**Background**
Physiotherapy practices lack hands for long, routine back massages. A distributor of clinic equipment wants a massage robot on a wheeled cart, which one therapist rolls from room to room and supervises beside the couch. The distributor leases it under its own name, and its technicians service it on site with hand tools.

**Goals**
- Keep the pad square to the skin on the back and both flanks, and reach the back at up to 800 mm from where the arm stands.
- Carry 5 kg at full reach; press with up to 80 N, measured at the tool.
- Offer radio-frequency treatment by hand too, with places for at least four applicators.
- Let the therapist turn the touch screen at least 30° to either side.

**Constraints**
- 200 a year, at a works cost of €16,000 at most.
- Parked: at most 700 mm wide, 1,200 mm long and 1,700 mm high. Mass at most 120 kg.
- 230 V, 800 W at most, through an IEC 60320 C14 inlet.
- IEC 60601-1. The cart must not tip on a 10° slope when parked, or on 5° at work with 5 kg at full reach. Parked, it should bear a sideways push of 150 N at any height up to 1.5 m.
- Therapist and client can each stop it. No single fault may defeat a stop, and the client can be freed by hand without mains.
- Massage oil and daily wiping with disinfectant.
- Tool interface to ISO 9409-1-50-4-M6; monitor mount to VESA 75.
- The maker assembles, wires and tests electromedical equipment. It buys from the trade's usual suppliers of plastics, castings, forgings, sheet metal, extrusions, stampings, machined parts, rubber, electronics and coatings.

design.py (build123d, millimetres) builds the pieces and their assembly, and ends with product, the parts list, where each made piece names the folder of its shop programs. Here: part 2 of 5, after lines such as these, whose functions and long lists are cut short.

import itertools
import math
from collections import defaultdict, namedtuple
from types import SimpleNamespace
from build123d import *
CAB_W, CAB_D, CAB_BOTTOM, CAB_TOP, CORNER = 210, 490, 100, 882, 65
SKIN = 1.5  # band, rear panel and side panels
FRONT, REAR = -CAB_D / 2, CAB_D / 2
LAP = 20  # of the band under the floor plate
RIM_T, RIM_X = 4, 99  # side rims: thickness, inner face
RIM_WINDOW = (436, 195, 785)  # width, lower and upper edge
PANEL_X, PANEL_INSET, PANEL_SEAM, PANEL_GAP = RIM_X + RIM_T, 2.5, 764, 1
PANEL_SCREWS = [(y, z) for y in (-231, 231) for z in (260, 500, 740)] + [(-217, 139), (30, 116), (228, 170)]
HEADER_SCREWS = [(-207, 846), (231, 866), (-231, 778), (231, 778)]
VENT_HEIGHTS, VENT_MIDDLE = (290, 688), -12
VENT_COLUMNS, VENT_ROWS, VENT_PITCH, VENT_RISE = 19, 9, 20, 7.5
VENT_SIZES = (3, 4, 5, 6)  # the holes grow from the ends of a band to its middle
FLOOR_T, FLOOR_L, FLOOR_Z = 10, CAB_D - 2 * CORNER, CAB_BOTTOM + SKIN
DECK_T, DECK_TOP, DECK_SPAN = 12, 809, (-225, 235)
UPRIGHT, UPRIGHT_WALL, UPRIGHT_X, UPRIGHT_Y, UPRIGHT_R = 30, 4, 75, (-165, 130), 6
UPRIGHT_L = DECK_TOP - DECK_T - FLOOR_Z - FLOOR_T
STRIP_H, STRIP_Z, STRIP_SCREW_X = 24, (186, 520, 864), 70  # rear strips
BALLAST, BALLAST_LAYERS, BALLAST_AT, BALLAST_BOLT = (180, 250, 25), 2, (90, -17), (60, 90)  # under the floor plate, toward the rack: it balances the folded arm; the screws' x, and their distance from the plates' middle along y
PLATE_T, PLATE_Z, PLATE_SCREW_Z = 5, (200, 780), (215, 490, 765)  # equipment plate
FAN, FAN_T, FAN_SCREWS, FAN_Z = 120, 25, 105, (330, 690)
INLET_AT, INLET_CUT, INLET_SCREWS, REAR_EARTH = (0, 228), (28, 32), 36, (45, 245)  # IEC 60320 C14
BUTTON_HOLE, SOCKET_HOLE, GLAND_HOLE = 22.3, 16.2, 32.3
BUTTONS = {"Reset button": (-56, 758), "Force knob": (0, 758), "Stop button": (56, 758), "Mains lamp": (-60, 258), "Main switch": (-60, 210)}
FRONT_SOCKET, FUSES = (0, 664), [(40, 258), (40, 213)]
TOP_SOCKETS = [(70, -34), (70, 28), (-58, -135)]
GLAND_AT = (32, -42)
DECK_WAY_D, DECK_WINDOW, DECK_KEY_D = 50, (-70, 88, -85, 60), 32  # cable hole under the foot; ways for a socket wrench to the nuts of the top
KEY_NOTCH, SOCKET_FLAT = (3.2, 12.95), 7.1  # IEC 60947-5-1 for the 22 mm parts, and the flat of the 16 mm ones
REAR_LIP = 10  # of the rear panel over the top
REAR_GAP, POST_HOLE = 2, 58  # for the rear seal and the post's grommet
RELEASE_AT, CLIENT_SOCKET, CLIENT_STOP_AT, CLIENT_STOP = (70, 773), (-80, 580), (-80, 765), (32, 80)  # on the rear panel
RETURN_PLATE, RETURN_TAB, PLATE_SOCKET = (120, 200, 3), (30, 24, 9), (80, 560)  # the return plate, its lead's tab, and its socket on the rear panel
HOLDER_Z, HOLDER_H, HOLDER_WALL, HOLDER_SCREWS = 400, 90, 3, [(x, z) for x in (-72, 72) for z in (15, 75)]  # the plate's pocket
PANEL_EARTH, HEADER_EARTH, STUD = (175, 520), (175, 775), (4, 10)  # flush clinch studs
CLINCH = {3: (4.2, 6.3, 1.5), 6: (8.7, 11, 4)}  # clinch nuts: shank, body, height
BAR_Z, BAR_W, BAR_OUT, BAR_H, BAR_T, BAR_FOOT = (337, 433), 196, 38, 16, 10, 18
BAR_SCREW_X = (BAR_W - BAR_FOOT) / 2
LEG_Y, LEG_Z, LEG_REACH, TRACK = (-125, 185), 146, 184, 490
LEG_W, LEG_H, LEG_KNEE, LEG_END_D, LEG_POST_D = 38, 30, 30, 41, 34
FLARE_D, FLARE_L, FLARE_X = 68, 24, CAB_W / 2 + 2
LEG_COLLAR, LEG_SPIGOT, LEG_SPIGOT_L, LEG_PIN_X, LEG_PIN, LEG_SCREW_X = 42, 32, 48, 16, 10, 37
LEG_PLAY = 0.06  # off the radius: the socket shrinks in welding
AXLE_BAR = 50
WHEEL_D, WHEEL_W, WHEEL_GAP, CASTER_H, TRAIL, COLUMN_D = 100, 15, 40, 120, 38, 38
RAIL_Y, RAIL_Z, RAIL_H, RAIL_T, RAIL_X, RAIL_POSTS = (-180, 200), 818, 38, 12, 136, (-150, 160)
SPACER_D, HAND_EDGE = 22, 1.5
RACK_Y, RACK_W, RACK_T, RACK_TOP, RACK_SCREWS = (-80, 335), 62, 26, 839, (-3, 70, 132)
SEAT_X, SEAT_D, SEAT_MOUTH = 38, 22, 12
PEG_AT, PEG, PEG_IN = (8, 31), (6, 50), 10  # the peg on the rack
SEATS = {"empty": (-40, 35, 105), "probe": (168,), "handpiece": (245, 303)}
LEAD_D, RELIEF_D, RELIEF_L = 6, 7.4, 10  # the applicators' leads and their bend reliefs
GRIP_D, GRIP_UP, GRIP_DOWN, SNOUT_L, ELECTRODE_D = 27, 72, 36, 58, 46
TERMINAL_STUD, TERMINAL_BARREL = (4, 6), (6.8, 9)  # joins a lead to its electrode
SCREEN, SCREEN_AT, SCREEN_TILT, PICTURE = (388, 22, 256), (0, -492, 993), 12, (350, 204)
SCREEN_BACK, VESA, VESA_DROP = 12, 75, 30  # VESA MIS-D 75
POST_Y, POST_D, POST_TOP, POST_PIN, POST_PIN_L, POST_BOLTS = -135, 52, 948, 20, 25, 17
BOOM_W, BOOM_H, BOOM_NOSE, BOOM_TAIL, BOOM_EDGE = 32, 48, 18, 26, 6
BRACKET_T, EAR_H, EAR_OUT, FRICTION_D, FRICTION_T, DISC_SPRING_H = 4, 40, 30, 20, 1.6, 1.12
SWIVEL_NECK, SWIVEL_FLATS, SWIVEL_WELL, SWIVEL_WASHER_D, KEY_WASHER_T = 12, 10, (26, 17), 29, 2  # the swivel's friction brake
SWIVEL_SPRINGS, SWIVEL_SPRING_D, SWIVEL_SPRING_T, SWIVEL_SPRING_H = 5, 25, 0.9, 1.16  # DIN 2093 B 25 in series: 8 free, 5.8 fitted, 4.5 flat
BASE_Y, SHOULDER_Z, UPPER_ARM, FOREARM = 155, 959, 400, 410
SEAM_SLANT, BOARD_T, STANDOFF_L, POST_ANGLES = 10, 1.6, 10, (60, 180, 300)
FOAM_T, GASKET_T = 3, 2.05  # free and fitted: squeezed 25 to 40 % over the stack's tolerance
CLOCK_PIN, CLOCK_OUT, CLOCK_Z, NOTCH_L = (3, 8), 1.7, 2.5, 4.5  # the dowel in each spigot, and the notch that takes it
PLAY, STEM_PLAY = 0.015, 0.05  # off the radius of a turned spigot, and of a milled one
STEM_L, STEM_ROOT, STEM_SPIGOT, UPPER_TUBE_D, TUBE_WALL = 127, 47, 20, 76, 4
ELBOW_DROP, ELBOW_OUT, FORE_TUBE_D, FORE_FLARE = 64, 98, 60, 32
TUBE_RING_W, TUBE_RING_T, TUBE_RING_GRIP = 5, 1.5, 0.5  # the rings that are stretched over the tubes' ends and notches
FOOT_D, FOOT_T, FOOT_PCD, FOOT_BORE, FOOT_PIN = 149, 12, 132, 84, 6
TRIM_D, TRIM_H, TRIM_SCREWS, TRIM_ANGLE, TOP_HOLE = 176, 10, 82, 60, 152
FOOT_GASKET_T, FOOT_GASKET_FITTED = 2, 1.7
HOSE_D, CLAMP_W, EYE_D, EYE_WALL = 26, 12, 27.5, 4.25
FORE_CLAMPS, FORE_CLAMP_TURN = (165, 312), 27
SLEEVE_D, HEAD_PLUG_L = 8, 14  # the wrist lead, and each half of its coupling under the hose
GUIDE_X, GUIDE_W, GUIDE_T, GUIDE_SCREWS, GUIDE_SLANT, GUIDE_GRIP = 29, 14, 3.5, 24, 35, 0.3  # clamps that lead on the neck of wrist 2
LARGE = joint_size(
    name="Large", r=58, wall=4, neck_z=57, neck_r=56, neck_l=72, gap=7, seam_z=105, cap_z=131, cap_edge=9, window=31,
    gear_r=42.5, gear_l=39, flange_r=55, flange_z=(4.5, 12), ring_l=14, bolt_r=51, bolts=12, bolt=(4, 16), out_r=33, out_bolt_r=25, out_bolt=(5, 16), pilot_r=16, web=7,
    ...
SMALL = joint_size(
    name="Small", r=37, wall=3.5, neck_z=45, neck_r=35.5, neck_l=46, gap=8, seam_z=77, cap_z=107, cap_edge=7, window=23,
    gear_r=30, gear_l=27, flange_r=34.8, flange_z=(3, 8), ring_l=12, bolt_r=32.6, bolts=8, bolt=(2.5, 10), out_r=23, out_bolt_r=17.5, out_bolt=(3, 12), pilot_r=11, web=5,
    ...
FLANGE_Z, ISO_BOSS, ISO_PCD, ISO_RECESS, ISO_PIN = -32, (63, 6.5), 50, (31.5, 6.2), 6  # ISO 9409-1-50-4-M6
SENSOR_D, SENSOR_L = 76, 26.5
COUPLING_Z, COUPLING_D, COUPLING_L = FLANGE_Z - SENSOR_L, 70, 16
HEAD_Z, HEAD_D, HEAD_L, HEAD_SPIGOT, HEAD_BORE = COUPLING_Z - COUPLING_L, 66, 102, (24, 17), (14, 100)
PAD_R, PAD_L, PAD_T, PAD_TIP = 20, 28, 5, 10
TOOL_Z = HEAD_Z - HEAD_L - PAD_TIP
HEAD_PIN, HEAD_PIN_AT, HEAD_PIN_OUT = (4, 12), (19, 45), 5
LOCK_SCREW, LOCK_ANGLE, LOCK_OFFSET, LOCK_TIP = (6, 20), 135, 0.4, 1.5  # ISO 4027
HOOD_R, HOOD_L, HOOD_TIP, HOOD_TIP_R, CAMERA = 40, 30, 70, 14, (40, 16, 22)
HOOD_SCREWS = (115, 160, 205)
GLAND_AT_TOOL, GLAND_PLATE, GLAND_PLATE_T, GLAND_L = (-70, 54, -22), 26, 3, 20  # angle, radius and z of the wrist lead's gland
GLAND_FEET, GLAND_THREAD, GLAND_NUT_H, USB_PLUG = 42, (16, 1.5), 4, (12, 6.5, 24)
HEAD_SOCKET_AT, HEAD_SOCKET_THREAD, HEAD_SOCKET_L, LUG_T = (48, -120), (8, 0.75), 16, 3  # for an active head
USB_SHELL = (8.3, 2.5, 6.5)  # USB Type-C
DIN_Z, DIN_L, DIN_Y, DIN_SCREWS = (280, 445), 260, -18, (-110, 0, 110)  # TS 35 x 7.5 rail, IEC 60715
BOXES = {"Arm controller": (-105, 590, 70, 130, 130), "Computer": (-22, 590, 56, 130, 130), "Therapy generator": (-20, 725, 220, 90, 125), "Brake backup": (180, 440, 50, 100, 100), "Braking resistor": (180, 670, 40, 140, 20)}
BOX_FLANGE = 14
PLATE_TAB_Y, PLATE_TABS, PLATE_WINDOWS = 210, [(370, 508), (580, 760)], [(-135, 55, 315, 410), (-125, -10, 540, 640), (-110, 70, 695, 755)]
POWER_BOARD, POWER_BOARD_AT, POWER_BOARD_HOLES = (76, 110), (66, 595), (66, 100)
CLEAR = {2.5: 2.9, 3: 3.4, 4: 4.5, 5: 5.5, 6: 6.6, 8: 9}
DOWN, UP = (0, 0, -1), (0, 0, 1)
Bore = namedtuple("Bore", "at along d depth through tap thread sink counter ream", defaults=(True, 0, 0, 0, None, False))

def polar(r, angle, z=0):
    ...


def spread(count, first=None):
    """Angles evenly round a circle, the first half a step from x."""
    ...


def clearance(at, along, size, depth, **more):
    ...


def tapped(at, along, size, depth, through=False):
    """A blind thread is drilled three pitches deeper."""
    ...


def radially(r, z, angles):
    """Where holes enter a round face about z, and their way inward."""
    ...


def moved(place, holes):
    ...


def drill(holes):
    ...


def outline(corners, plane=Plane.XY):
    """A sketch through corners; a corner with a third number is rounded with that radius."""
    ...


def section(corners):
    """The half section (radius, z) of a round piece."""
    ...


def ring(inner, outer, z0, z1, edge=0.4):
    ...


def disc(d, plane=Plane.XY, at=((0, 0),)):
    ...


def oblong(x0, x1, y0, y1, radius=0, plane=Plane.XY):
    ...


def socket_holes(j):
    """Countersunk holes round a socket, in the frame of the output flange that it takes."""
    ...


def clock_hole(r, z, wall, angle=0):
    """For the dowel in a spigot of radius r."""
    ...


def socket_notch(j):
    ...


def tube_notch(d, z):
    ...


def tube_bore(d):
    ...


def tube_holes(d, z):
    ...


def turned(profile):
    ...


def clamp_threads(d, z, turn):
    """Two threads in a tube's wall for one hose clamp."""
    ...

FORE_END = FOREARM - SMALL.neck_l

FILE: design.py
def fore_tube_profile():
    j, r, seat = SMALL, FORE_TUBE_D / 2, tube_bore(FORE_TUBE_D)
    return [(seat, ELBOW_OUT, 0.4), (r, ELBOW_OUT, 0.5), (r, FORE_END - FORE_FLARE), (j.neck_r, FORE_END - 8), (j.neck_r, FORE_END, 0.3), (j.spigot_r - PLAY, FORE_END), (j.spigot_r - PLAY, FORE_END + j.spigot_l, 0.5),
            (r - TUBE_WALL, FORE_END + j.spigot_l), (r - TUBE_WALL, ELBOW_OUT + STEM_SPIGOT + 2), (seat, ELBOW_OUT + STEM_SPIGOT + 1)]


def fore_tube_holes():
    j = SMALL
    spigot = [tapped(at, way, j.radial[0], j.spigot_r - FORE_TUBE_D / 2 + TUBE_WALL, True) for at, way in radially(j.spigot_r, FORE_END + j.spigot_l / 2, spread(j.radials))]
    return tube_holes(FORE_TUBE_D, ELBOW_OUT + STEM_SPIGOT / 2) + spigot + [h for z in FORE_CLAMPS for h in clamp_threads(FORE_TUBE_D, z, FORE_CLAMP_TURN)]


def fore_tube_clock():
    return clock_hole(SMALL.spigot_r, FORE_END + CLOCK_Z, SMALL.spigot_r - FORE_TUBE_D / 2 + TUBE_WALL, 180)


def make_forearm_tube():
    with BuildPart() as part:
        revolve(section(fore_tube_profile()), Axis.Z)
        extrude(tube_notch(FORE_TUBE_D, ELBOW_OUT), NOTCH_L, mode=Mode.SUBTRACT)
        drill(fore_tube_holes() + fore_tube_clock())
    return part.part


def tube_ring_radii(d):
    return d / 2 - TUBE_RING_GRIP, d / 2 - TUBE_RING_GRIP + TUBE_RING_T


def make_upper_arm_seam_ring():
    return turned(ring(*tube_ring_radii(UPPER_TUBE_D), 0, TUBE_RING_W, 0))


def make_forearm_seam_ring():
    return turned(ring(*tube_ring_radii(FORE_TUBE_D), 0, TUBE_RING_W, 0))


def hose_offset(d):
    return d / 2 + 8.5 + HOSE_D / 2


def clamp_holes(d):
    return [clearance((d / 2 + 4, 0, step * (CLAMP_W / 2 + 5)), (-1, 0, 0), 4, 5) for step in (-1, 1)]


def hose_clamp(d):
    """A saddle on a tube about z, with an eye for the hose."""
    with BuildPart() as part:
        extrude(oblong(d / 2 - 2, d / 2 + 4, -8, 8), CLAMP_W / 2 + 10, both=True)
        extrude(oblong(d / 2, d / 2 + 10, -8, 8), CLAMP_W / 2, both=True)
        extrude(disc(EYE_D + 2 * EYE_WALL, at=[(hose_offset(d), 0)]), CLAMP_W / 2, both=True)
        extrude(disc(EYE_D, at=[(hose_offset(d), 0)]), CLAMP_W, both=True, mode=Mode.SUBTRACT)
        extrude(disc(d), 2 * CLAMP_W, both=True, mode=Mode.SUBTRACT)
        drill(clamp_holes(d))
    return part.part


def make_upper_hose_clamp():
    return hose_clamp(UPPER_TUBE_D)


def make_fore_hose_clamp():
    return hose_clamp(FORE_TUBE_D)


def saddle(r, thickness, half, plane=Plane.XY):
    """The part of a ring on radius r that lies within an angle either side of x."""
    with BuildSketch(plane) as sketch:
        Circle(r + thickness)
        Circle(r, mode=Mode.SUBTRACT)
        Polygon((0, 0), polar(3 * r, -half)[:2], polar(3 * r, half)[:2], align=None, mode=Mode.INTERSECT)
    return sketch.sketch


GUIDE_EYE = Pos(SMALL.neck_r + SLEEVE_D / 2 - GUIDE_GRIP, 0, 0) * Rot(-GUIDE_SLANT, 0, 0)  # z along the lead


def guide_holes():
    return [clearance(at, way, 3, GUIDE_T) for at, way in radially(SMALL.neck_r + GUIDE_T, 0, (-GUIDE_SCREWS, GUIDE_SCREWS))]


def make_lead_guide():
    """A strap whose arch presses the wrist lead on the housing, so that its slack cannot run down to the tool."""
    r, half = SMALL.neck_r, SLEEVE_D / 2
    arch = lambda w: disc(2 * w, Plane(GUIDE_EYE)) + oblong(-2 * SLEEVE_D, 0, -w, w, plane=Plane(GUIDE_EYE))
    strap, hump, groove = saddle(r, GUIDE_T, GUIDE_SCREWS + 7), arch(half + GUIDE_T), arch(half)
    with BuildPart() as part:
        extrude(hump, GUIDE_W, both=True)
        extrude(saddle(r, 2 * SLEEVE_D, GUIDE_SCREWS + 7), GUIDE_W / 2, both=True, mode=Mode.INTERSECT)
        extrude(strap, GUIDE_W / 2, both=True)
        extrude(groove, GUIDE_W, both=True, mode=Mode.SUBTRACT)
        drill(guide_holes())
    return part.part


def make_hose_end():
    """Bought: two halves that close round the wrist lead and lock in the hose's last groove; drawn as one, simplified. It sits in the last eye, about z."""
    half, bore, r = CLAMP_W / 2, HOSE_D / 2 + 0.1, EYE_D / 2 - 0.05
    return turned([(bore, -half), (r, -half), (r, half), (r + 1.3, half), (r + 1.3, half + 3, 0.8), (SLEEVE_D / 2, half + 3), (SLEEVE_D / 2, half), (bore, half)])


TRIM_SCREW_AT = [polar(TRIM_SCREWS, half + a)[:2] for half in (0, 180) for a in (-TRIM_ANGLE, TRIM_ANGLE)]


def trim_holes():
    return [clearance(polar(TRIM_SCREWS, a, TRIM_H), DOWN, 3, TRIM_H, counter=(6.5, 7)) for a in (-TRIM_ANGLE, TRIM_ANGLE)]


def make_foot_gasket():
    """Closes the top under the trim against spilt oil; as cut, it is stretched over the foot."""
    with BuildPart() as part:
        with BuildSketch():
            Circle(TRIM_D / 2)
            Circle(LARGE.neck_r - 0.7, mode=Mode.SUBTRACT)
            with Locations(*TRIM_SCREW_AT):
                Circle(CLEAR[3] / 2, mode=Mode.SUBTRACT)
        extrude(amount=FOOT_GASKET_T)
    return part.part


def make_trim_half():
    """Half of the ring that closes the top round the arm's foot."""
    inner = LARGE.neck_r + 0.7
    with BuildPart() as part:
        revolve(section([(TOP_HOLE / 2, 0), (TRIM_D / 2, 0), (TRIM_D / 2, TRIM_H, 2), (inner, TRIM_H), (inner, TRIM_H - 2.5), (TOP_HOLE / 2, TRIM_H - 2.5)]), Axis.Z)
        split(bisect_by=Plane.YZ.offset(0.25), keep=Keep.TOP)
        drill(trim_holes())
    return part.part


# ================================================================ tool
def tool_flange_profile():
    j, floor, (boss, boss_h), (recess, recess_h) = SMALL, -SMALL.gap - SMALL.spigot_l - 0.5, ISO_BOSS, ISO_RECESS
    return [(recess / 2, FLANGE_Z, 0.5), (boss / 2 - PLAY, FLANGE_Z, 1), (boss / 2 - PLAY, FLANGE_Z + boss_h), (j.neck_r, FLANGE_Z + boss_h, 1), (j.neck_r, -j.gap, 0.3), (j.spigot_r, -j.gap, 0.5), (j.spigot_r, floor),
            (7, floor), (7, FLANGE_Z + recess_h), (recess / 2, FLANGE_Z + recess_h)]


def tool_flange_holes():
    return [tapped(polar(ISO_PCD / 2, a, FLANGE_Z), UP, 6, 8.5) for a in spread(4)] + [Bore(polar(ISO_PCD / 2, 0, FLANGE_Z), UP, ISO_PIN, 13.5, ream=True)]


def gland_feet(r):
    return radially(r, GLAND_AT_TOOL[2], [GLAND_AT_TOOL[0] + side * GLAND_FEET for side in (-1, 1)])


def gland_foot_threads():
    return [tapped(at, way, 3, 6) for at, way in gland_feet(SMALL.neck_r)]


def make_tool_flange():
    with BuildPart() as part:
        revolve(section(tool_flange_profile()), Axis.Z)
        extrude(socket_notch(SMALL), -NOTCH_L, mode=Mode.SUBTRACT)
        drill(tool_flange_holes() + socket_holes(SMALL) + gland_foot_threads())
    return part.part


GLAND_FRAME = Rot(0, 0, GLAND_AT_TOOL[0]) * Pos(GLAND_AT_TOOL[1], 0, GLAND_AT_TOOL[2]) * Rot(0, 90, 0)


def gland_foot_holes():
    return [clearance(at, way, 3, GLAND_PLATE_T) for at, way in gland_feet(SMALL.neck_r + GLAND_PLATE_T)]


def make_lead_bracket():
    """A bridge on the tool flange for the wrist lead's gland: a pull on the lead passes by the force sensor."""
    (angle, out, z), r, half, t = GLAND_AT_TOOL, SMALL.neck_r, GLAND_PLATE / 2, GLAND_PLATE_T
    middle = Plane(Pos(0, 0, z) * Rot(0, 0, angle))
    with BuildPart() as part:
        extrude(saddle(r, t, GLAND_FEET + 8, middle), half, both=True)
        extrude(oblong(0, out, -half - t, half + t, t, middle), half, both=True)
        extrude(oblong(0, out - t, -half, half, 1, middle), half, both=True, mode=Mode.SUBTRACT)
        extrude(disc(2 * r, middle), half, both=True, mode=Mode.SUBTRACT)
        extrude(disc(SENSOR_D + 6, Plane.XY.offset(FLANGE_Z + 2)), -half, mode=Mode.SUBTRACT)
        extrude(disc(GLAND_THREAD[0] + 0.4, Plane(GLAND_FRAME)), -t, mode=Mode.SUBTRACT)
        drill(gland_foot_holes())
    return part.part


def sensor_holes():
    return [clearance(polar(ISO_PCD / 2, a, COUPLING_Z), UP, 6, SENSOR_L, counter=(11, SENSOR_L - 9.5)) for a in spread(4)]


def sensor_threads():
    return [tapped(polar(ISO_PCD / 2, a, COUPLING_Z), UP, 6, 10) for a in spread(4, 0)]


def make_force_sensor():
    pilot = ISO_RECESS[0] / 2
    with BuildPart() as part:
        revolve(section([(0, COUPLING_Z + 3), (pilot, COUPLING_Z + 3), (pilot, COUPLING_Z, 0.4), (SENSOR_D / 2, COUPLING_Z, 1), (SENSOR_D / 2, FLANGE_Z, 1), (pilot - PLAY, FLANGE_Z), (pilot - PLAY, FLANGE_Z + 3, 0.5), (0, FLANGE_Z + 3)]), Axis.Z)
        drill(sensor_holes() + sensor_threads() + [Bore(polar(ISO_PCD / 2, 0, FLANGE_Z), DOWN, ISO_PIN + 0.05, 6.5, False)])
    return part.part


def coupling_profile():
    pilot, bore = ISO_RECESS[0] / 2 - PLAY, HEAD_SPIGOT[0] / 2
    return [(bore, HEAD_Z, 0.8), (COUPLING_D / 2, HEAD_Z, 0.5), (COUPLING_D / 2, COUPLING_Z, 0.5), (pilot, COUPLING_Z), (pilot, COUPLING_Z + 2.5, 0.4), (bore, COUPLING_Z + 2.5)]


def coupling_holes():
    return [clearance(polar(ISO_PCD / 2, a, HEAD_Z), UP, 6, COUPLING_L, counter=(11, 7)) for a in spread(4, 0)]


HOOD_SCREW_Z = COUPLING_Z - COUPLING_L / 2


def hood_threads():
    return [tapped(at, way, 3, 7) for at, way in radially(COUPLING_D / 2, HOOD_SCREW_Z, HOOD_SCREWS)]


def head_pin_hole():
    return [Bore(polar(*HEAD_PIN_AT, HEAD_Z), UP, HEAD_PIN[0], HEAD_PIN[1] - HEAD_PIN_OUT + 1.5, False, ream=True)]


def lock_holes():
    """The lock screw's way through the rim, and its thread."""
    (rim, way), (start, _) = (radially(r, HOOD_SCREW_Z, [LOCK_ANGLE])[0] for r in (COUPLING_D / 2, COUPLING_D / 2 - 7))
    return [clearance(rim, way, LOCK_SCREW[0], 7, through=False), tapped(start, way, LOCK_SCREW[0], (COUPLING_D - HEAD_SPIGOT[0]) / 2 - 7, True)]


def make_head_coupling():
    with BuildPart() as part:
        revolve(section(coupling_profile()), Axis.Z)
        drill(coupling_holes() + hood_threads() + head_pin_hole())
        for hole in lock_holes():
            drill([hole])
    return part.part


SPIGOT_R, NOSE_Z = HEAD_SPIGOT[0] / 2 - PLAY, HEAD_Z - HEAD_L


def head_profile():
    core, end = PAD_R - PAD_T - 0.05, HEAD_Z + HEAD_SPIGOT[1]
    return [(0, NOSE_Z), (core, NOSE_Z, 5), (core, TOOL_Z + PAD_L), (PAD_R, TOOL_Z + PAD_L), (PAD_R, HEAD_Z - 12), (HEAD_D / 2, HEAD_Z - 4), (HEAD_D / 2, HEAD_Z, 0.5), (SPIGOT_R, HEAD_Z), (SPIGOT_R, end, 1), (0, end)]


def head_holes():
    """The bore that lightens it; the dowel's hole; the lock screw's dimple."""
    (at, way), = radially(SPIGOT_R, HOOD_SCREW_Z - LOCK_OFFSET, [LOCK_ANGLE])
    return [Bore((0, 0, HEAD_Z + HEAD_SPIGOT[1]), DOWN, *HEAD_BORE, False), Bore(polar(*HEAD_PIN_AT, HEAD_Z), DOWN, HEAD_PIN[0] + 0.3, HEAD_PIN_OUT + 1, False), Bore(at, way, 2, (HEAD_SPIGOT[0] - HEAD_BORE[0]) / 2, sink=LOCK_SCREW[0])]


def make_head_body():
    with BuildPart() as part:
        revolve(section(head_profile()), Axis.Z)
        drill(head_holes())
    return part.part


def make_head_lock_screw():
    """Bought; its cone would end at the origin."""
    r, top = LOCK_SCREW[0] / 2, LOCK_TIP / 2 + LOCK_SCREW[1]
    with BuildPart() as part:
        revolve(section([(0, LOCK_TIP / 2), (LOCK_TIP / 2, LOCK_TIP / 2), (r, r), (r, top, 0.6), (0, top)]), Axis.Z)
        with BuildSketch(Plane.XY.offset(top)):
            RegularPolygon(r / 2, 6, major_radius=False)
        extrude(amount=-3.5, mode=Mode.SUBTRACT)
    return part.part


def pad_shapes():
    """The silicone dome's outside, and the room for the head's nose."""
    rim, core = TOOL_Z + PAD_L, PAD_R - PAD_T
    with BuildPart() as dome:
        revolve(outline([(0, TOOL_Z), (PAD_R, TOOL_Z, PAD_R - 4), (PAD_R, rim), (0, rim)], Plane.XZ), Axis.Z)
    return dome.part, turned([(0, NOSE_Z), (core, NOSE_Z, 5), (core, rim), (0, rim)])


def make_massage_pad():
    dome, room = pad_shapes()
    with BuildPart() as part:
        add(dome)
        add(room, mode=Mode.SUBTRACT)
    return part.part


HOOD_Z = COUPLING_Z - 0.5
CAMERA_AT = (COUPLING_D / 2 + 3 + CAMERA[0] / 2, 0, HOOD_Z - HOOD_L + 1)
CAMERA_SCREWS = [(CAMERA_AT[0] + step * 12, 0) for step in (-1, 1)]
HEAD_SOCKET_FRAME = Pos(polar(*HEAD_SOCKET_AT, HOOD_Z - HOOD_L + 3)) * Rot(180, 0, 0)  # on its lug, z toward the pad
USB_FRAME = Pos(CAMERA_AT[0], -CAMERA[1] / 2, HOOD_Z - HOOD_L / 2) * Rot(90, 0, 0)  # the mouth of the camera's socket, z outward
USB_SPOUT = (-USB_PLUG[0] / 2 - 3, 0, USB_PLUG[2] - 3.5)  # where the lead leaves its plug


def hood_holes():
    return ([clearance(at, way, 3, HOOD_R - COUPLING_D / 2) for at, way in radially(HOOD_R, HOOD_SCREW_Z, HOOD_SCREWS)],
            [clearance((*at, HOOD_Z), DOWN, 3, HOOD_L - CAMERA[2], counter=(6.5, 4)) for at in CAMERA_SCREWS])


def usb_body(room=0, plane=Plane.XY):
    w, h = USB_PLUG[0] / 2 + room, USB_PLUG[1] / 2 + room
    return oblong(-w, w, -h, h, 2, plane)


def usb_shell(plane=Plane.XY, grip=0):
    """grip: of the socket's springs on the plug"""
    with BuildSketch(plane) as sketch:
        SlotOverall(*[size - grip for size in USB_SHELL[:2]])
    return sketch.sketch


def make_camera_housing():
    """With a lug for the active head's socket, a way for the lock screw's key, and a window through which the plug goes into the fitted camera."""
    with BuildPart() as part:
        with BuildSketch(Plane.XY.offset(HOOD_Z)):
            Circle(HOOD_R)
            with Locations((HOOD_TIP, 0)):
                Circle(HOOD_TIP_R)
            lean = math.degrees(math.acos((HOOD_R - HOOD_TIP_R) / HOOD_TIP))
            root, tip = polar(HOOD_R, lean), polar(HOOD_TIP_R, lean)
            Polygon((root[0], -root[1]), (HOOD_TIP + tip[0], -tip[1]), (HOOD_TIP + tip[0], tip[1]), (root[0], root[1]), align=None)
        extrude(amount=-HOOD_L)
        fillet(part.edges().filter_by(Plane.XY), 2)
        extrude(oblong(0, HEAD_SOCKET_AT[0] + 8, -8, 8, 7, Plane(Pos(0, 0, HEAD_SOCKET_FRAME.position.Z) * Rot(0, 0, HEAD_SOCKET_AT[1]))), LUG_T)
        extrude(disc(COUPLING_D + 0.3, Plane.XY.offset(HOOD_Z)), -HOOD_L, mode=Mode.SUBTRACT)
        extrude(oblong(CAMERA_AT[0] - CAMERA[0] / 2 - 0.4, CAMERA_AT[0] + CAMERA[0] / 2 + 0.4, -CAMERA[1] / 2 - 0.4, CAMERA[1] / 2 + 0.4, 4, Plane.XY.offset(CAMERA_AT[2] + CAMERA[2])), -HOOD_L, mode=Mode.SUBTRACT)
        extrude(disc(HEAD_SOCKET_THREAD[0] + 0.4, Plane(HEAD_SOCKET_FRAME)), -LUG_T, mode=Mode.SUBTRACT)
        extrude(usb_body(0.5, Plane(USB_FRAME)), USB_PLUG[2], mode=Mode.SUBTRACT)
        drill([h for holes in hood_holes() for h in holes] + [Bore(at, way, LOCK_SCREW[0] + 1.5, HOOD_R - COUPLING_D / 2) for at, way in radially(HOOD_R, HOOD_SCREW_Z, [LOCK_ANGLE])])
    return part.part


def make_split_gland():
    """Bought: its halves close round a lead that has its plug on; drawn as one."""
    r, end = GLAND_THREAD[0] / 2, -GLAND_PLATE_T - GLAND_NUT_H
    return turned([(r - 2, end), (r, end, 0.5), (r, 0), (r + 2, 0), (r + 2, GLAND_L, 2), (SLEEVE_D / 2, GLAND_L), (SLEEVE_D / 2, 0), (r - 2, 0)])


def make_head_socket():
    """Bought, crimped on the generator's lead; its contact lies deep in the narrow bore."""
    r = HEAD_SOCKET_THREAD[0] / 2
    return turned([(0, -HEAD_SOCKET_L), (r - 1, -HEAD_SOCKET_L, 0.5), (r - 1, -8), (r, -8, 0.4), (r, 0), (r + 1.5, 0), (r + 1.5, 2, 0.5), (1.5, 2, 0.3), (1.5, -10), (0, -10)])


def make_usb_plug():
    """Angled, moulded on the camera's lead."""
    with BuildPart() as part:
        extrude(usb_body(), USB_PLUG[2])
        extrude(usb_shell(), -USB_SHELL[2])
        extrude(disc(5.5, Plane.YZ, [USB_SPOUT[1:]]), USB_SPOUT[0])
    return part.part


def camera_threads():
    return [tapped((x - CAMERA_AT[0], y, CAMERA[2]), DOWN, 3, 6) for x, y in CAMERA_SCREWS]


def make_depth_camera():
    with BuildPart() as part:
        extrude(oblong(-CAMERA[0] / 2, CAMERA[0] / 2, -CAMERA[1] / 2, CAMERA[1] / 2, 4), CAMERA[2])
        extrude(disc(8, at=[(x, 0) for x in (-12, 0, 12)]), 0.8, mode=Mode.SUBTRACT)
        extrude(usb_shell(Plane(Pos(CAMERA_AT).inverse() * USB_FRAME), 0.03), -USB_SHELL[2], mode=Mode.SUBTRACT)
        drill(camera_threads())
    return part.part


# ================================================================ cabinet: flat pieces lie in XY; on the sides their x is the cabinet's y, their y its z
def side_outline(inset, z0=CAB_BOTTOM, z1=CAB_TOP):
    """The cabinet seen from the side, or the part of it between two heights."""
    y, low, top, r = REAR - inset, CAB_BOTTOM + inset, CAB_TOP - inset, CORNER - inset
    lower = [(-y, low, r), (y, low, r)] if z0 == CAB_BOTTOM else [(-y, z0), (y, z0)]
    return outline(lower + ([(y, top), (-y, top, r)] if z1 == CAB_TOP else [(y, z1), (-y, z1)]))


def rim_holes():
    return [tapped((y, z, RIM_T), DOWN, 4, RIM_T, True) for y, z in PANEL_SCREWS + HEADER_SCREWS] + [Bore((y, RAIL_Z, RIM_T), DOWN, CLINCH[6][0], RIM_T) for y in RAIL_POSTS]


def rim_blank():
    width, low, top = RIM_WINDOW
    return side_outline(SKIN) - oblong(-width / 2, width / 2, low, top, 12) - disc(LEG_COLLAR + 2, at=[(y, LEG_Z) for y in LEG_Y])


def plate(blank, thickness, holes=(), edge=0):
    with BuildPart() as part:
        extrude(blank, thickness, dir=UP)
        if edge:
            fillet(part.edges().filter_by(Plane.XY), edge)
        if holes:
            drill(holes)
    return part.part


def make_side_rim():
    return plate(rim_blank(), RIM_T, rim_holes())


def vent_holes():
    """Staggered rows: diameter and the middles of that size."""
    holes = defaultdict(list)
    for height in VENT_HEIGHTS:
        for row in range(VENT_ROWS):
            count = VENT_COLUMNS - row % 2
            for column in range(count):
                along = (column - (count - 1) / 2) * VENT_PITCH
                step = int(((VENT_COLUMNS - 1) / 2 * VENT_PITCH - abs(along)) / (1.5 * VENT_PITCH))
                holes[VENT_SIZES[min(step, len(VENT_SIZES) - 1)]].append((VENT_MIDDLE + along, height + (row - (VENT_ROWS - 1) / 2) * VENT_RISE))
    return holes


def side_panel_blank():
    """Its keyholes pass outward over the legs' flares; then the panel tilts out and lifts off."""
    notch = LEG_COLLAR / 2 + 1.5
    with BuildSketch() as blank:
        add(side_outline(PANEL_INSET, z1=PANEL_SEAM - PANEL_GAP / 2))
        with Locations(*[(y, LEG_Z - 40) for y in LEG_Y]):
            SlotCenterToCenter(80, 2 * notch, rotation=90, mode=Mode.SUBTRACT)
        with Locations(*[(y, LEG_Z) for y in LEG_Y]):
            Circle(FLARE_D / 2 + 1, mode=Mode.SUBTRACT)
        with Locations(*PANEL_SCREWS):
            Circle(2.5, mode=Mode.SUBTRACT)
        with Locations(PANEL_EARTH):
            Circle(STUD[0] / 2, mode=Mode.SUBTRACT)
    face = blank.sketch.face()
    return Face(face.outer_wire(), [*face.inner_wires(), *[Wire(Edge.make_circle(d / 2, Plane((*at, 0)))) for d, places in vent_holes().items() for at in places]])


def make_side_panel():
    return plate(side_panel_blank(), SKIN)


def header_blank():
    return side_outline(PANEL_INSET, z0=PANEL_SEAM + PANEL_GAP / 2) - disc(5, at=HEADER_SCREWS) - disc(STUD[0], at=[HEADER_EARTH]) - disc(SPACER_D + 1, at=[(y, RAIL_Z) for y in RAIL_POSTS])


def make_header_panel():
    return plate(header_blank(), SKIN)


def floor_holes():
    return [tapped((BALLAST_BOLT[0], BALLAST_AT[1] + step * BALLAST_BOLT[1], FLOOR_T), DOWN, 8, FLOOR_T, True) for step in (-1, 1)]


def floor_blank():
    return oblong(-RIM_X, RIM_X, -FLOOR_L / 2, FLOOR_L / 2)


def make_floor_plate():
    return plate(floor_blank(), FLOOR_T, floor_holes())


def ballast_blank():
    return oblong(-BALLAST[0] / 2, BALLAST[0] / 2, -BALLAST[1] / 2, BALLAST[1] / 2, 10)


def ballast_holes():
    return [clearance((BALLAST_BOLT[0] - BALLAST_AT[0], step * BALLAST_BOLT[1], BALLAST[2]), DOWN, 8, BALLAST[2]) for step in (-1, 1)]


def make_ballast_plate():
    return plate(ballast_blank(), BALLAST[2], ballast_holes())


def deck_blank():
    return oblong(-RIM_X, RIM_X, *DECK_SPAN) - disc(DECK_WAY_D, at=[(0, BASE_Y)]) - oblong(*DECK_WINDOW, 15) - disc(DECK_KEY_D, at=TOP_SOCKETS[2:])


def make_deck_grommet():
    """Bought; it rests on the deck at z = 0, 0.6 larger than the hole."""
    r = DECK_WAY_D / 2
    return turned([(r - 2, -DECK_T - 1, 0.5), (r + 0.3, -DECK_T - 1, 0.8), (r + 0.3, 0), (r + 3, 0), (r + 3, 2), (r - 2, 2, 1)])


def make_post_grommet():
    """Bought; it rests on the top at z = 0, tight in the hole and on the screen's post."""
    r, bore = POST_HOLE / 2, POST_D / 2 - 0.25
    return turned([(bore, -SKIN - 2, 0.5), (r + 0.3, -SKIN - 2, 0.8), (r + 0.3, 0), (r + 3, 0), (r + 3, 1), (bore, 2.5, 0.8)])


def deck_holes():
    foot = [tapped(polar(FOOT_PCD / 2, a, DECK_T), DOWN, 8, DECK_T, True) for a in spread(4)] + [Bore(polar(FOOT_PCD / 2, 0, DECK_T), DOWN, FOOT_PIN, 8, False, ream=True)]
    return moved(Pos(0, BASE_Y), foot) + moved(Pos(0, POST_Y), [clearance(polar(POST_BOLTS, a, DECK_T), DOWN, 8, DECK_T) for a in spread(3)])


def make_deck():
    return plate(deck_blank(), DECK_T, deck_holes())


def upright_holes():
    return [tapped((-UPRIGHT / 2, 0, z - FLOOR_Z - FLOOR_T), (1, 0, 0), 4, UPRIGHT_WALL, True) for z in PLATE_SCREW_Z]

def make_upright():
    half = UPRIGHT / 2
    with BuildPart() as part:
        extrude(oblong(-half, half, -half, half, UPRIGHT_R), UPRIGHT_L)
        extrude(oblong(UPRIGHT_WALL - half, half - UPRIGHT_WALL, UPRIGHT_WALL - half, half - UPRIGHT_WALL, UPRIGHT_R - UPRIGHT_WALL), UPRIGHT_L, mode=Mode.SUBTRACT)
        drill(upright_holes())
    return part.part


def axle_holes():
    """At each end the screw that draws the leg's spigot against its bore; it has 0.5 of play all round, so that the collar alone places the leg."""
    return [clearance((side * (RIM_X - LEG_SCREW_X), 0, AXLE_BAR / 2), DOWN, 8, AXLE_BAR / 2 - 12) for side in (-1, 1)]


def axle_pin_holes():
    """For the pins that take the legs' torque: drilled and reamed through bar and leg together, with the legs screwed fast and levelled in the welded frame."""
    return [Bore((side * (RIM_X - LEG_PIN_X), 0, AXLE_BAR / 2), DOWN, LEG_PIN, AXLE_BAR, ream=True) for side in (-1, 1)]


def make_axle_bar():
    """Square bar across the frame, bored at both ends for the legs."""
    socket = turned([(0, RIM_X - LEG_SPIGOT_L - 2), (LEG_SPIGOT / 2, RIM_X - LEG_SPIGOT_L - 2), (LEG_SPIGOT / 2, RIM_X - 1), (LEG_SPIGOT / 2 + 1, RIM_X), (0, RIM_X)])
    with BuildPart() as part:
        Box(2 * RIM_X, AXLE_BAR, AXLE_BAR)
        add([socket.moved(Rot(0, turn, 0)) for turn in (90, -90)], mode=Mode.SUBTRACT)
        drill(axle_holes() + axle_pin_holes())
    return part.part


def strip_blank():
    return oblong(-RIM_X, RIM_X, -STRIP_H / 2, STRIP_H / 2)


def strip_holes():
    return [tapped((side * STRIP_SCREW_X, 0, RIM_T), DOWN, 4, RIM_T, True) for side in (-1, 1)]


def make_rear_strip():
    return plate(strip_blank(), RIM_T, strip_holes())


BAND_TAIL = 5  # of the rear corner, above its round
BAND_END = REAR - SKIN - REAR_GAP


def panel_hole(d, x, y):
    """Buttons and switches have a key notch, sockets and fuse holders a flat, so that they cannot turn."""
    with BuildSketch() as hole:
        Circle(d / 2)
        if d == BUTTON_HOLE:
            Rectangle(*KEY_NOTCH, align=(Align.CENTER, Align.MIN))
        if d == SOCKET_HOLE:
            add(oblong(-d, d, SOCKET_FLAT, d), mode=Mode.SUBTRACT)
    return hole.sketch.moved(Pos(x, y))


def band_openings():
    """Holes (x, z, diameter) in the front, and (x, y, diameter) in the top."""
    front = [(*at, BUTTON_HOLE) for at in BUTTONS.values()] + [(*at, SOCKET_HOLE) for at in [FRONT_SOCKET, *FUSES]] + [(side * BAR_SCREW_X, z, CLEAR[5]) for z in BAR_Z for side in (-1, 1)]
    return front, [(0, BASE_Y, TOP_HOLE), (0, POST_Y, POST_HOLE), (*GLAND_AT, GLAND_HOLE)] + [(*at, SOCKET_HOLE) for at in TOP_SOCKETS]


def band_nut_holes():
    return [Bore((x, BASE_Y + y, CAB_TOP), DOWN, CLINCH[3][0], SKIN) for x, y in TRIM_SCREW_AT]


def make_band():
    """The black front and top, rolled from one sheet."""
    tail = FRONT + CORNER + LAP
    front, top = band_openings()
    with BuildPart() as part:
        extrude(outline([(BAND_END, CAB_TOP), (FRONT, CAB_TOP, CORNER), (FRONT, CAB_BOTTOM, CORNER), (tail, CAB_BOTTOM), (tail, CAB_BOTTOM + SKIN), (FRONT + SKIN, CAB_BOTTOM + SKIN, CORNER - SKIN),
                         (FRONT + SKIN, CAB_TOP - SKIN, CORNER - SKIN), (BAND_END, CAB_TOP - SKIN)], Plane.YZ), CAB_W / 2, both=True)
        for plane, holes in ((Plane.XZ.offset(-FRONT), front), (Plane.XY.offset(CAB_TOP), top)):
            for x, y, d in holes:
                extrude(panel_hole(d, x, y).moved(plane.location), SKIN + 1, both=True, mode=Mode.SUBTRACT)
        drill(band_nut_holes())
    return part.part


def make_rear_corner():
    start, top = REAR - CORNER - LAP, CAB_BOTTOM + CORNER + BAND_TAIL
    with BuildPart() as part:
        extrude(outline([(start, CAB_BOTTOM), (REAR, CAB_BOTTOM, CORNER), (REAR, top), (REAR - SKIN, top), (REAR - SKIN, CAB_BOTTOM + SKIN, CORNER - SKIN), (start, CAB_BOTTOM + SKIN)], Plane.YZ), CAB_W / 2, both=True)
    return part.part


FAN_HOLES = [(x * FAN_SCREWS / 2, z * FAN_SCREWS / 2) for x in (-1, 1) for z in (-1, 1)]


def rear_panel_blank():
    with BuildSketch() as blank:
        add(oblong(-CAB_W / 2, CAB_W / 2, CAB_BOTTOM + CORNER + BAND_TAIL + 0.5, CAB_TOP + REAR_LIP, 2))
        add([panel_hole(BUTTON_HOLE, *RELEASE_AT), panel_hole(SOCKET_HOLE, *CLIENT_SOCKET), panel_hole(SOCKET_HOLE, *PLATE_SOCKET)], mode=Mode.SUBTRACT)
        with Locations(*[(side * STRIP_SCREW_X, z) for z in STRIP_Z for side in (-1, 1)], *[(x, z + rise) for z in FAN_Z for x, rise in FAN_HOLES]):
            Circle(2.5, mode=Mode.SUBTRACT)
        for rise in range(-48, 49, 8):
            with Locations(*[(0, z + rise) for z in FAN_Z]):
                SlotOverall(round(2 * math.sqrt(55 ** 2 - rise ** 2)), 5, mode=Mode.SUBTRACT)
        with Locations(REAR_EARTH):
            Circle(CLEAR[4] / 2, mode=Mode.SUBTRACT)
        with Locations(INLET_AT):
            RectangleRounded(*INLET_CUT, 2, mode=Mode.SUBTRACT)
            with Locations((-INLET_SCREWS / 2, 0), (INLET_SCREWS / 2, 0)):
                Circle(1.7, mode=Mode.SUBTRACT)
    return blank.sketch


def rear_nut_holes():
    return [Bore((x, HOLDER_Z + z, SKIN), DOWN, CLINCH[3][0], SKIN) for x, z in HOLDER_SCREWS]


def make_rear_panel():
    return plate(rear_panel_blank(), SKIN, rear_nut_holes())


HOLDER_SLOT = RETURN_PLATE[2] + 2


def holder_holes():
    return [clearance((*at, HOLDER_WALL), DOWN, 3, HOLDER_WALL) for at in HOLDER_SCREWS]


def make_plate_holder():
    """A pocket, open at the top and drained at the bottom; its back is at z = 0."""
    wall, half, ear = HOLDER_WALL, RETURN_PLATE[0] / 2 + 1, HOLDER_SCREWS[-1][0] + 6
    with BuildPart() as part:
        extrude(oblong(-ear, ear, 0, HOLDER_H, 5), wall)
        extrude(oblong(-half - wall, half + wall, 0, HOLDER_H, 2), 2 * wall + HOLDER_SLOT)
        extrude(oblong(-half, half, wall, 2 * HOLDER_H, 2, Plane.XY.offset(wall)), HOLDER_SLOT, mode=Mode.SUBTRACT)
        extrude(oblong(15 - half, half - 15, 18, HOLDER_H - 15, 10), 2 * wall + HOLDER_SLOT, mode=Mode.SUBTRACT)
        drill(holder_holes() + [Bore((side * (half - 5), 0, wall + HOLDER_SLOT / 2), (0, 1, 0), 4, wall) for side in (-1, 1)])
    return part.part


def make_return_plate():
    """Bought: two conducting halves on one back. The client lies on it, and the generator watches the skin's contact between the halves."""
    (w, h, t), (tab_w, tab_h, tab_t) = RETURN_PLATE, RETURN_TAB
    with BuildPart() as part:
        extrude(oblong(-w / 2, w / 2, 0, h, 15), t / 2, both=True)
        extrude(oblong(-3, 3, 3, h - 3, plane=Plane.XY.offset(t / 2)), -1, mode=Mode.SUBTRACT)
        extrude(oblong(-tab_w / 2, tab_w / 2, h - 5, h + tab_h, 4), tab_t / 2, both=True)
    return part.part


def make_rear_seal():
    """Foam tape on the rear panel, as sold; the band's end presses it by a third."""
    with BuildPart() as part:
        extrude(oblong(-RIM_X, RIM_X, STRIP_Z[-1] + STRIP_H / 2, CAB_TOP), FOAM_T, dir=UP)
    return part.part


def box_flanges(name):
    """How far they stand out in width and height: they are on the shorter sides."""
    _, _, width, height, _ = BOXES[name]
    return (BOX_FLANGE, 0) if width > height else (0, BOX_FLANGE)


def box_screws(name):
    y, z, width, height, _ = BOXES[name]
    out_y, out_z = (flange / 2 or -10 for flange in box_flanges(name))
    return [(y + a * (width / 2 + out_y), z + b * (height / 2 + out_z)) for a in (-1, 1) for b in (-1, 1)]


BOARD_POSTS = [(POWER_BOARD_AT[0] + a * POWER_BOARD_HOLES[0] / 2, POWER_BOARD_AT[1] + b * POWER_BOARD_HOLES[1] / 2) for a in (-1, 1) for b in (-1, 1)]
DIN_SCREW_AT = [(DIN_Y + y, z) for z in DIN_Z for y in DIN_SCREWS]
EARTH_AT = (88, 372)


def equipment_blank():
    with BuildSketch() as blank:
        add([oblong(UPRIGHT_Y[0] - UPRIGHT / 2, UPRIGHT_Y[1] + UPRIGHT / 2, *PLATE_Z, 5), *[oblong(UPRIGHT_Y[1], PLATE_TAB_Y, *tab, 5) for tab in PLATE_TABS]])
        add([oblong(*window, 10) for window in PLATE_WINDOWS], mode=Mode.SUBTRACT)
        with Locations(*[(y, z) for y in UPRIGHT_Y for z in PLATE_SCREW_Z]):
            Circle(2.5, mode=Mode.SUBTRACT)
    return blank.sketch


def equipment_holes():
    return [tapped((*at, PLATE_T), DOWN, size, PLATE_T, True) for size, places in ((4, [EARTH_AT] + DIN_SCREW_AT + [at for name in BOXES for at in box_screws(name)]), (3, BOARD_POSTS)) for at in places]


def make_equipment_plate():
    return plate(equipment_blank(), PLATE_T, equipment_holes())


def make_power_board():
    (w, h), (a, b) = POWER_BOARD, POWER_BOARD_HOLES
    return plate(oblong(-w / 2, w / 2, -h / 2, h / 2) - disc(3.2, at=[(i * a / 2, k * b / 2) for i in (-1, 1) for k in (-1, 1)]), BOARD_T)


# ================================================================ legs: origin on the axle bar's end, x outward
LEG_OUT = TRACK / 2 - RIM_X
FLARE_BACK = FLARE_X - RIM_X
LEG_DRAFT = 0.6  # from the middle of the section to its top and bottom


def leg_threads(hand):
    """For the spigot's screw; for the caster's stem; for the pin, made together with the axle bar's."""
    return ([tapped((-LEG_SCREW_X, 0, LEG_SPIGOT / 2), DOWN, 8, 19)], [tapped((LEG_OUT, hand * LEG_REACH, CASTER_H - LEG_Z), UP, 12, 24)],
            [Bore((-LEG_PIN_X, 0, LEG_SPIGOT / 2), DOWN, LEG_PIN, LEG_SPIGOT, ream=True)])


def leg_body(hand, stock=0):
    """The casting, with stock on the spigot, behind the flare and under the post."""
    w, h, end, sole = LEG_W / 2, LEG_H / 2, LEG_END_D / 2, CASTER_H - LEG_Z - stock
    spigot, tip = LEG_SPIGOT / 2 - LEG_PLAY + stock, -LEG_SPIGOT_L - stock
    with BuildSketch(Plane.XY) as root:
        with BuildLine():
            flare = RadiusArc((FLARE_BACK + 3, FLARE_D / 2), (FLARE_BACK + FLARE_L, h - 1), -1.1 * FLARE_L)
            if stock:
                back = [(FLARE_BACK - stock, FLARE_D / 2), (FLARE_BACK - stock - 1, LEG_COLLAR / 2 + stock), (-stock, LEG_COLLAR / 2 + stock), (-stock - 0.5, spigot), (tip, spigot), (tip - 1, 0)]
            else:
                back = [(FLARE_BACK, FLARE_D / 2), (FLARE_BACK, LEG_COLLAR / 2), (0, LEG_COLLAR / 2), (0, spigot), (tip + 1, spigot), (tip, spigot - 1), (tip, 0)]
            Polyline(flare @ 0, *back, (FLARE_BACK + FLARE_L, 0), flare @ 1)
        make_face()
    with BuildLine() as spine:
        FilletPolyline((FLARE_BACK + 2, 0), (LEG_OUT, 0), (LEG_OUT, hand * LEG_REACH), radius=LEG_KNEE)
    with BuildPart() as part:
        sweep(outline([(w, 0), (w - LEG_DRAFT, h, 7), (LEG_DRAFT - w, h, 7), (-w, 0), (LEG_DRAFT - w, -h, 7), (w - LEG_DRAFT, -h, 7)], Plane.YZ.offset(FLARE_BACK + 2)), spine.wire())
        revolve(root.sketch, Axis.X)
        post = outline([(0, sole), (LEG_POST_D / 2, sole), (LEG_POST_D / 2 + 0.4, -h - 3, 2), (end - LEG_DRAFT, -h, 4), (end, 0), (end - LEG_DRAFT, h + 0.5, 5), (0, h + 0.5)], Plane.XZ)
        add(revolve(post, Axis.Z, mode=Mode.PRIVATE).moved(Pos(LEG_OUT, hand * LEG_REACH)))
    return part.part


def outrigger(hand):
    body = leg_body(hand)
    with BuildPart() as part:
        add(body)
        drill([h for holes in leg_threads(hand) for h in holes])
    return part.part


def make_left_hand_outrigger():
    return outrigger(1)


def make_right_hand_outrigger():
    return outrigger(-1)


# ---------------------------------------------------------------- caster, bought: origin on the floor under the stem, trailing along x
def make_caster_stem():
    return turned([(0, CASTER_H - 44), (6, CASTER_H - 44), (6, CASTER_H - 34), (8, CASTER_H - 34), (8, CASTER_H - 28), (6, CASTER_H - 28), (6, CASTER_H - 3), (15, CASTER_H - 3), (15, CASTER_H), (6, CASTER_H), (6, CASTER_H + 20, 1), (0, CASTER_H + 20)])


def make_caster_fork():
    axle = Plane.XZ.offset(0)
    socket = turned([(0, CASTER_H - 44.05), (6.05, CASTER_H - 44.05), (6.05, CASTER_H - 34.05), (8.05, CASTER_H - 34.05), (8.05, CASTER_H - 27.95), (6.05, CASTER_H - 27.95), (6.05, CASTER_H), (0, CASTER_H)])
    with BuildPart() as part:
        revolve(outline([(0, 32), (COLUMN_D / 2, 32, 16), (COLUMN_D / 2, CASTER_H - 3, 2), (0, CASTER_H - 3)], Plane.XZ), Axis.Z)
        extrude(disc(WHEEL_D - 6, axle, [(TRAIL, WHEEL_D / 2 + 2)]), COLUMN_D / 2 - 1, both=True)
        extrude(disc(24, axle, [(TRAIL, WHEEL_D / 2)]), WHEEL_GAP / 2 - 0.05, both=True)
        extrude(disc(10.1, axle, [(TRAIL, WHEEL_D / 2)]), WHEEL_GAP, both=True, mode=Mode.SUBTRACT)
        add(socket, mode=Mode.SUBTRACT)
        drill([Bore(at, way, 3, 4, False) for at, way in radially(COLUMN_D / 2, CASTER_H - 33, (90, 270))])  # the ends of the stem's retaining pin
    return part.part


def make_caster_pedal():
    with BuildPart() as part:
        extrude(outline([(TRAIL + 25, 55), (TRAIL + 63, 55, 8), (TRAIL + 63, 76, 10), (TRAIL + 25, 80)], Plane.XZ), 15, both=True)
        extrude(disc(WHEEL_D - 6, Plane.XZ, [(TRAIL, WHEEL_D / 2 + 2)]), 20, both=True, mode=Mode.SUBTRACT)
    return part.part


def make_caster_wheels():
    """Both tyres on their axle, about z."""
    inner, outer, r, hub = WHEEL_GAP / 2, WHEEL_GAP / 2 + WHEEL_W, WHEEL_D / 2, WHEEL_D / 2 - 8
    half = [(5, inner), (r, inner, 4), (r, outer, 5), (hub, outer), (hub, outer - 3), (0, outer - 3)]
    with BuildPart() as part:
        revolve(outline([(x, -z, *edge) for x, z, *edge in half[::-1]] + half, Plane.XZ), Axis.Z)
    return part.part


def make_caster_hub_cap():
    outer = WHEEL_GAP / 2 + WHEEL_W
    return turned([(0, outer - 3), (WHEEL_D / 2 - 8, outer - 3), (WHEEL_D / 2 - 8, outer + 1.5, 1.2), (0, outer + 1.5)])


# ================================================================ bars, rails, rack and applicators
def bar_outline():
    half, inner = BAR_W / 2, BAR_W / 2 - BAR_FOOT
    return outline([(-half, 0), (-half, -BAR_OUT, 12), (half, -BAR_OUT, 12), (half, 0), (inner, 0), (inner, BAR_T - BAR_OUT, 9), (-inner, BAR_T - BAR_OUT, 9), (-inner, 0)])


def bar_holes():
    return [tapped((side * BAR_SCREW_X, 0, BAR_H / 2), (0, -1, 0), 5, 12) for side in (-1, 1)]


def make_cable_bar():
    return plate(bar_outline(), BAR_H, bar_holes(), HAND_EDGE)


RAIL_EDGE, RACK_SCREW_Z = 3, RACK_TOP - RACK_T / 2


def rail_outline():
    with BuildSketch() as sketch:
        with Locations((sum(RAIL_Y) / 2, 0)):
            SlotOverall(RAIL_Y[1] - RAIL_Y[0], RAIL_H)
    return sketch.sketch


def rail_holes():
    return [clearance((y, 0, RAIL_T), DOWN, 6, RAIL_T, counter=(11, 8)) for y in RAIL_POSTS] + [tapped((y, RACK_SCREW_Z - RAIL_Z, RAIL_T), DOWN, 6, RAIL_T, True) for y in RACK_SCREWS]


def make_side_rail():
    with BuildPart() as part:
        extrude(rail_outline(), RAIL_T)
        fillet(part.edges().filter_by(Plane.XY), RAIL_EDGE)
        drill(rail_holes())
    return part.part


def spacer_profile():
    return [(CLEAR[6] / 2, 0), (SPACER_D / 2, 0, 0.5), (SPACER_D / 2, RAIL_X - PANEL_X, 0.5), (CLEAR[6] / 2, RAIL_X - PANEL_X)]


def make_rail_spacer():
    return turned(spacer_profile())


CLIP_W, CLIP_X, PROBE_D = 44, 24, 14


def rack_outline():
    """x from the rail outward; the seats are open to the outside, so that a lead can slip in."""
    probe = SEATS["probe"][0]
    with BuildSketch() as sketch:
        add(outline([(0, RACK_Y[0]), (RACK_W, RACK_Y[0], 16), (RACK_W, RACK_Y[1], 16), (0, RACK_Y[1], 16)]))
        add(oblong(CLIP_X, RACK_W + 10, probe - CLIP_W / 2, probe + CLIP_W / 2, 5.5), mode=Mode.SUBTRACT)
        with Locations(*[(SEAT_X, y) for y in SEATS["empty"] + SEATS["handpiece"]]):
            Circle(SEAT_D / 2, mode=Mode.SUBTRACT)
            Rectangle(RACK_W, SEAT_MOUTH, align=(Align.MIN, Align.CENTER), mode=Mode.SUBTRACT)
    return sketch.sketch


def rack_holes():
    way = (-1, 0, 0)
    return [clearance((RACK_W, y, RACK_T / 2), way, 6, RACK_W, counter=(11, RACK_W - 24)) for y in RACK_SCREWS] + [tapped((CLIP_X, SEATS["probe"][0] + step * 13, RACK_T / 2), way, 4, 12) for step in (-1, 1)]


def peg_hole():
    return [Bore((*PEG_AT, RACK_T), DOWN, PEG[0], PEG_IN + 1.5, False, ream=True)]


def make_rack():
    return plate(rack_outline(), RACK_T, rack_holes() + peg_hole(), HAND_EDGE)


def clip_holes():
    return [clearance((RACK_W + 2, step * 13, RACK_T / 2), (-1, 0, 0), 4, RACK_W + 2 - CLIP_X, counter=(8, RACK_W - 8 - CLIP_X)) for step in (-1, 1)]


def make_probe_clip():
    half = CLIP_W / 2 - 0.4
    with BuildPart() as part:
        extrude(oblong(CLIP_X, RACK_W + 2, -half, half, 6), RACK_T)
        extrude(disc(PROBE_D + 0.6, at=[(SEAT_X + 8, 0)]), RACK_T, mode=Mode.SUBTRACT)
        extrude(oblong(SEAT_X + 8, RACK_W + 5, -3.5, 3.5), RACK_T, mode=Mode.SUBTRACT)
        drill(clip_holes())
    return part.part


PROBE_END, PROBE_FLOOR = -66, -46


def terminal_thread(z):
    return [tapped((0, 0, z), UP, TERMINAL_STUD[0], TERMINAL_STUD[1] + 1.5)]


def make_lead_terminal():
    """Bought: crimped on the lead's core, and screwed into an electrode up to its shoulder at z = 0."""
    (d, length), (barrel, depth) = TERMINAL_STUD, TERMINAL_BARREL
    return turned([(0, length), (d / 2, length, 0.4), (d / 2, 0), (barrel / 2, 0, 0.3), (barrel / 2, -depth, 0.3), (1.2, -depth), (1.2, -2), (0, -2)])


def probe_profile():
    r = PROBE_D / 2
    return [(RELIEF_D / 2, PROBE_END), (r - 1.5, PROBE_END, 0.5), (r, -44), (r, 0), (r + 2, 0, 0.3), (r + 2, 6), (r - 1, 14), (r - 2.5, 44, 2), (0, 44), (0, PROBE_FLOOR), (RELIEF_D / 2, PROBE_FLOOR)]


def make_probe():
    """The hand return for weak treatment of face and neck; the generator limits its input to 0.15 A, under 8 mA/cm2 in a fist."""
    with BuildPart() as part:
        revolve(section(probe_profile()), Axis.Z)
        drill(terminal_thread(PROBE_FLOOR))
    return part.part


SNOUT_D, ELECTRODE_STEM, ELECTRODE_STEM_L = 19, 12, 18


def make_handpiece():
    """Stands on its shoulder at z = 0, the snout along x."""
    r, seat = GRIP_D / 2, SEAT_D / 2 - 0.4
    snout = Plane.YZ.offset(0).shift_origin((0, 0, GRIP_UP))
    with BuildSketch(Plane.XZ) as grip:
        with BuildLine():
            flank = Spline((r, 0), (r + 0.5, 18), (r - 1.5, 48), (r, GRIP_UP), tangents=((0.05, 1), (0, 1)))
            crown = RadiusArc(flank @ 1, (0, GRIP_UP + r), -r)
            Polyline(crown @ 1, (0, -GRIP_DOWN), (seat - 2, -GRIP_DOWN), (seat, -RACK_T), (seat, 0), flank @ 0)
        make_face()
    with BuildPart() as part:
        revolve(grip.sketch, Axis.Z)
        extrude(disc(SNOUT_D, snout), SNOUT_L)
        revolve(section([(0, -GRIP_DOWN), (RELIEF_D / 2, -GRIP_DOWN), (RELIEF_D / 2, -RACK_T), (seat - 2.5, -RACK_T + 6), (seat - 2.5, GRIP_UP + 8, 3), (0, GRIP_UP + 8)]), Axis.Z, mode=Mode.SUBTRACT)
        extrude(disc(ELECTRODE_STEM + 0.3, snout), SNOUT_L, mode=Mode.SUBTRACT)
    return part.part


def make_bend_relief():
    """Moulded on a lead, and bonded into an applicator whose end is at z = 0."""
    return turned([(LEAD_D / 2, -24), (LEAD_D / 2 + 1, -24), (5.5, 0), (RELIEF_D / 2 - 0.05, 0), (RELIEF_D / 2 - 0.05, RELIEF_L, 0.4), (LEAD_D / 2, RELIEF_L)])


def electrode_profile():
    """The rim is round, so that a coat keeps its thickness there."""
    return [(0, -ELECTRODE_STEM_L), (ELECTRODE_STEM / 2, -ELECTRODE_STEM_L, 0.8), (ELECTRODE_STEM / 2, 0), (SNOUT_D / 2 + 1, 0), (ELECTRODE_D / 2, 3, 2.5), (ELECTRODE_D / 2, 10, 3.5), (0, 10)]


def make_electrode():
    with BuildPart() as part:
        revolve(outline(electrode_profile(), Plane.XZ), Axis.Z)
        drill(terminal_thread(-ELECTRODE_STEM_L))
    return part.part


def make_coated_electrode():
    """The capacitive applicator's: the same piece under 0.39 of PA11, which is spark tested for pinholes."""
    return make_electrode()


# ================================================================ screen and its arm
SCREEN_FRAME = Pos(SCREEN_AT) * Rot(-SCREEN_TILT, 0, 0)
BRACKET_FRAME = SCREEN_FRAME * Pos(0, SCREEN[1] + SCREEN_BACK, -VESA_DROP) * Rot(-90, 0, 0)
PIVOT = (BRACKET_FRAME * Pos(0, 0, EAR_OUT)).position
BOOM_FRAME = Plane.YZ.location * Pos(POST_Y, POST_TOP, 0)
BOOM_PIVOT = (PIVOT.Y - POST_Y, PIVOT.Z - POST_TOP)
VESA_HOLES = [(a * VESA / 2, b * VESA / 2) for a in (-1, 1) for b in (-1, 1)]
EAR_X, BRACKET_HALF, EAR_RELIEF = BOOM_W / 2 + FRICTION_T, 47, 4
POST_SHOULDER, WELL_Z = POST_TOP - FRICTION_T, POST_TOP + BOOM_H - SWIVEL_WELL[1]
SPRINGS_Z = WELL_Z + FRICTION_T + KEY_WASHER_T
POST_END = SPRINGS_Z + SWIVEL_SPRINGS * SWIVEL_SPRING_H  # the screw seats on the post; the stack of springs is soft enough for the sizes' scatter and the washers' wear
BOOM_SLOT, BOOM_CHANNEL = (-62, 27, 34, 8, 1.5), (-240, -50, 18, 14)  # u, v, length, width, depth; from, to, width, top


def screen_threads():
    return [tapped((x, SCREEN[1] + SCREEN_BACK, z - VESA_DROP), (0, -1, 0), 4, 9) for x, z in VESA_HOLES]


def picture(room=0):
    w, h = PICTURE[0] / 2 + room, PICTURE[1] / 2 + room
    return oblong(-w, w, 3 - h, 3 + h, plane=Plane.XZ)


def make_screen():
    w, t, h = SCREEN[0] / 2, SCREEN[1], SCREEN[2] / 2
    with BuildPart() as part:
        extrude(oblong(-w, w, -h, h, 10, Plane.XZ), t, dir=(0, 1, 0))
        fillet(part.edges().filter_by(Plane.XZ), 2)
        extrude(oblong(-130, 130, -100, 60, 15, Plane.XZ.offset(-t)), SCREEN_BACK, dir=(0, 1, 0))
        extrude(picture(1), 2, dir=(0, 1, 0), mode=Mode.SUBTRACT)
        drill(screen_threads())
    return part.part


def make_screen_glass():
    with BuildPart() as part:
        extrude(picture().moved(Pos(0, 0.5, 0)), 1.5, dir=(0, 1, 0))
    return part.part


def post_profile():
    r, pin, neck, step = POST_D / 2, POST_PIN / 2 - 0.025, SWIVEL_NECK / 2, POST_TOP + POST_PIN_L
    return [(0, DECK_TOP), (r, DECK_TOP, 0.5), (r, POST_SHOULDER, 0.5), (pin, POST_SHOULDER), (pin, step, 1), (neck, step), (neck, POST_END, 0.3), (0, POST_END)]


def post_holes():
    return [tapped(polar(POST_BOLTS, a, DECK_TOP), UP, 8, 16) for a in spread(3)], [tapped((0, 0, POST_END), DOWN, 6, 12.5)]
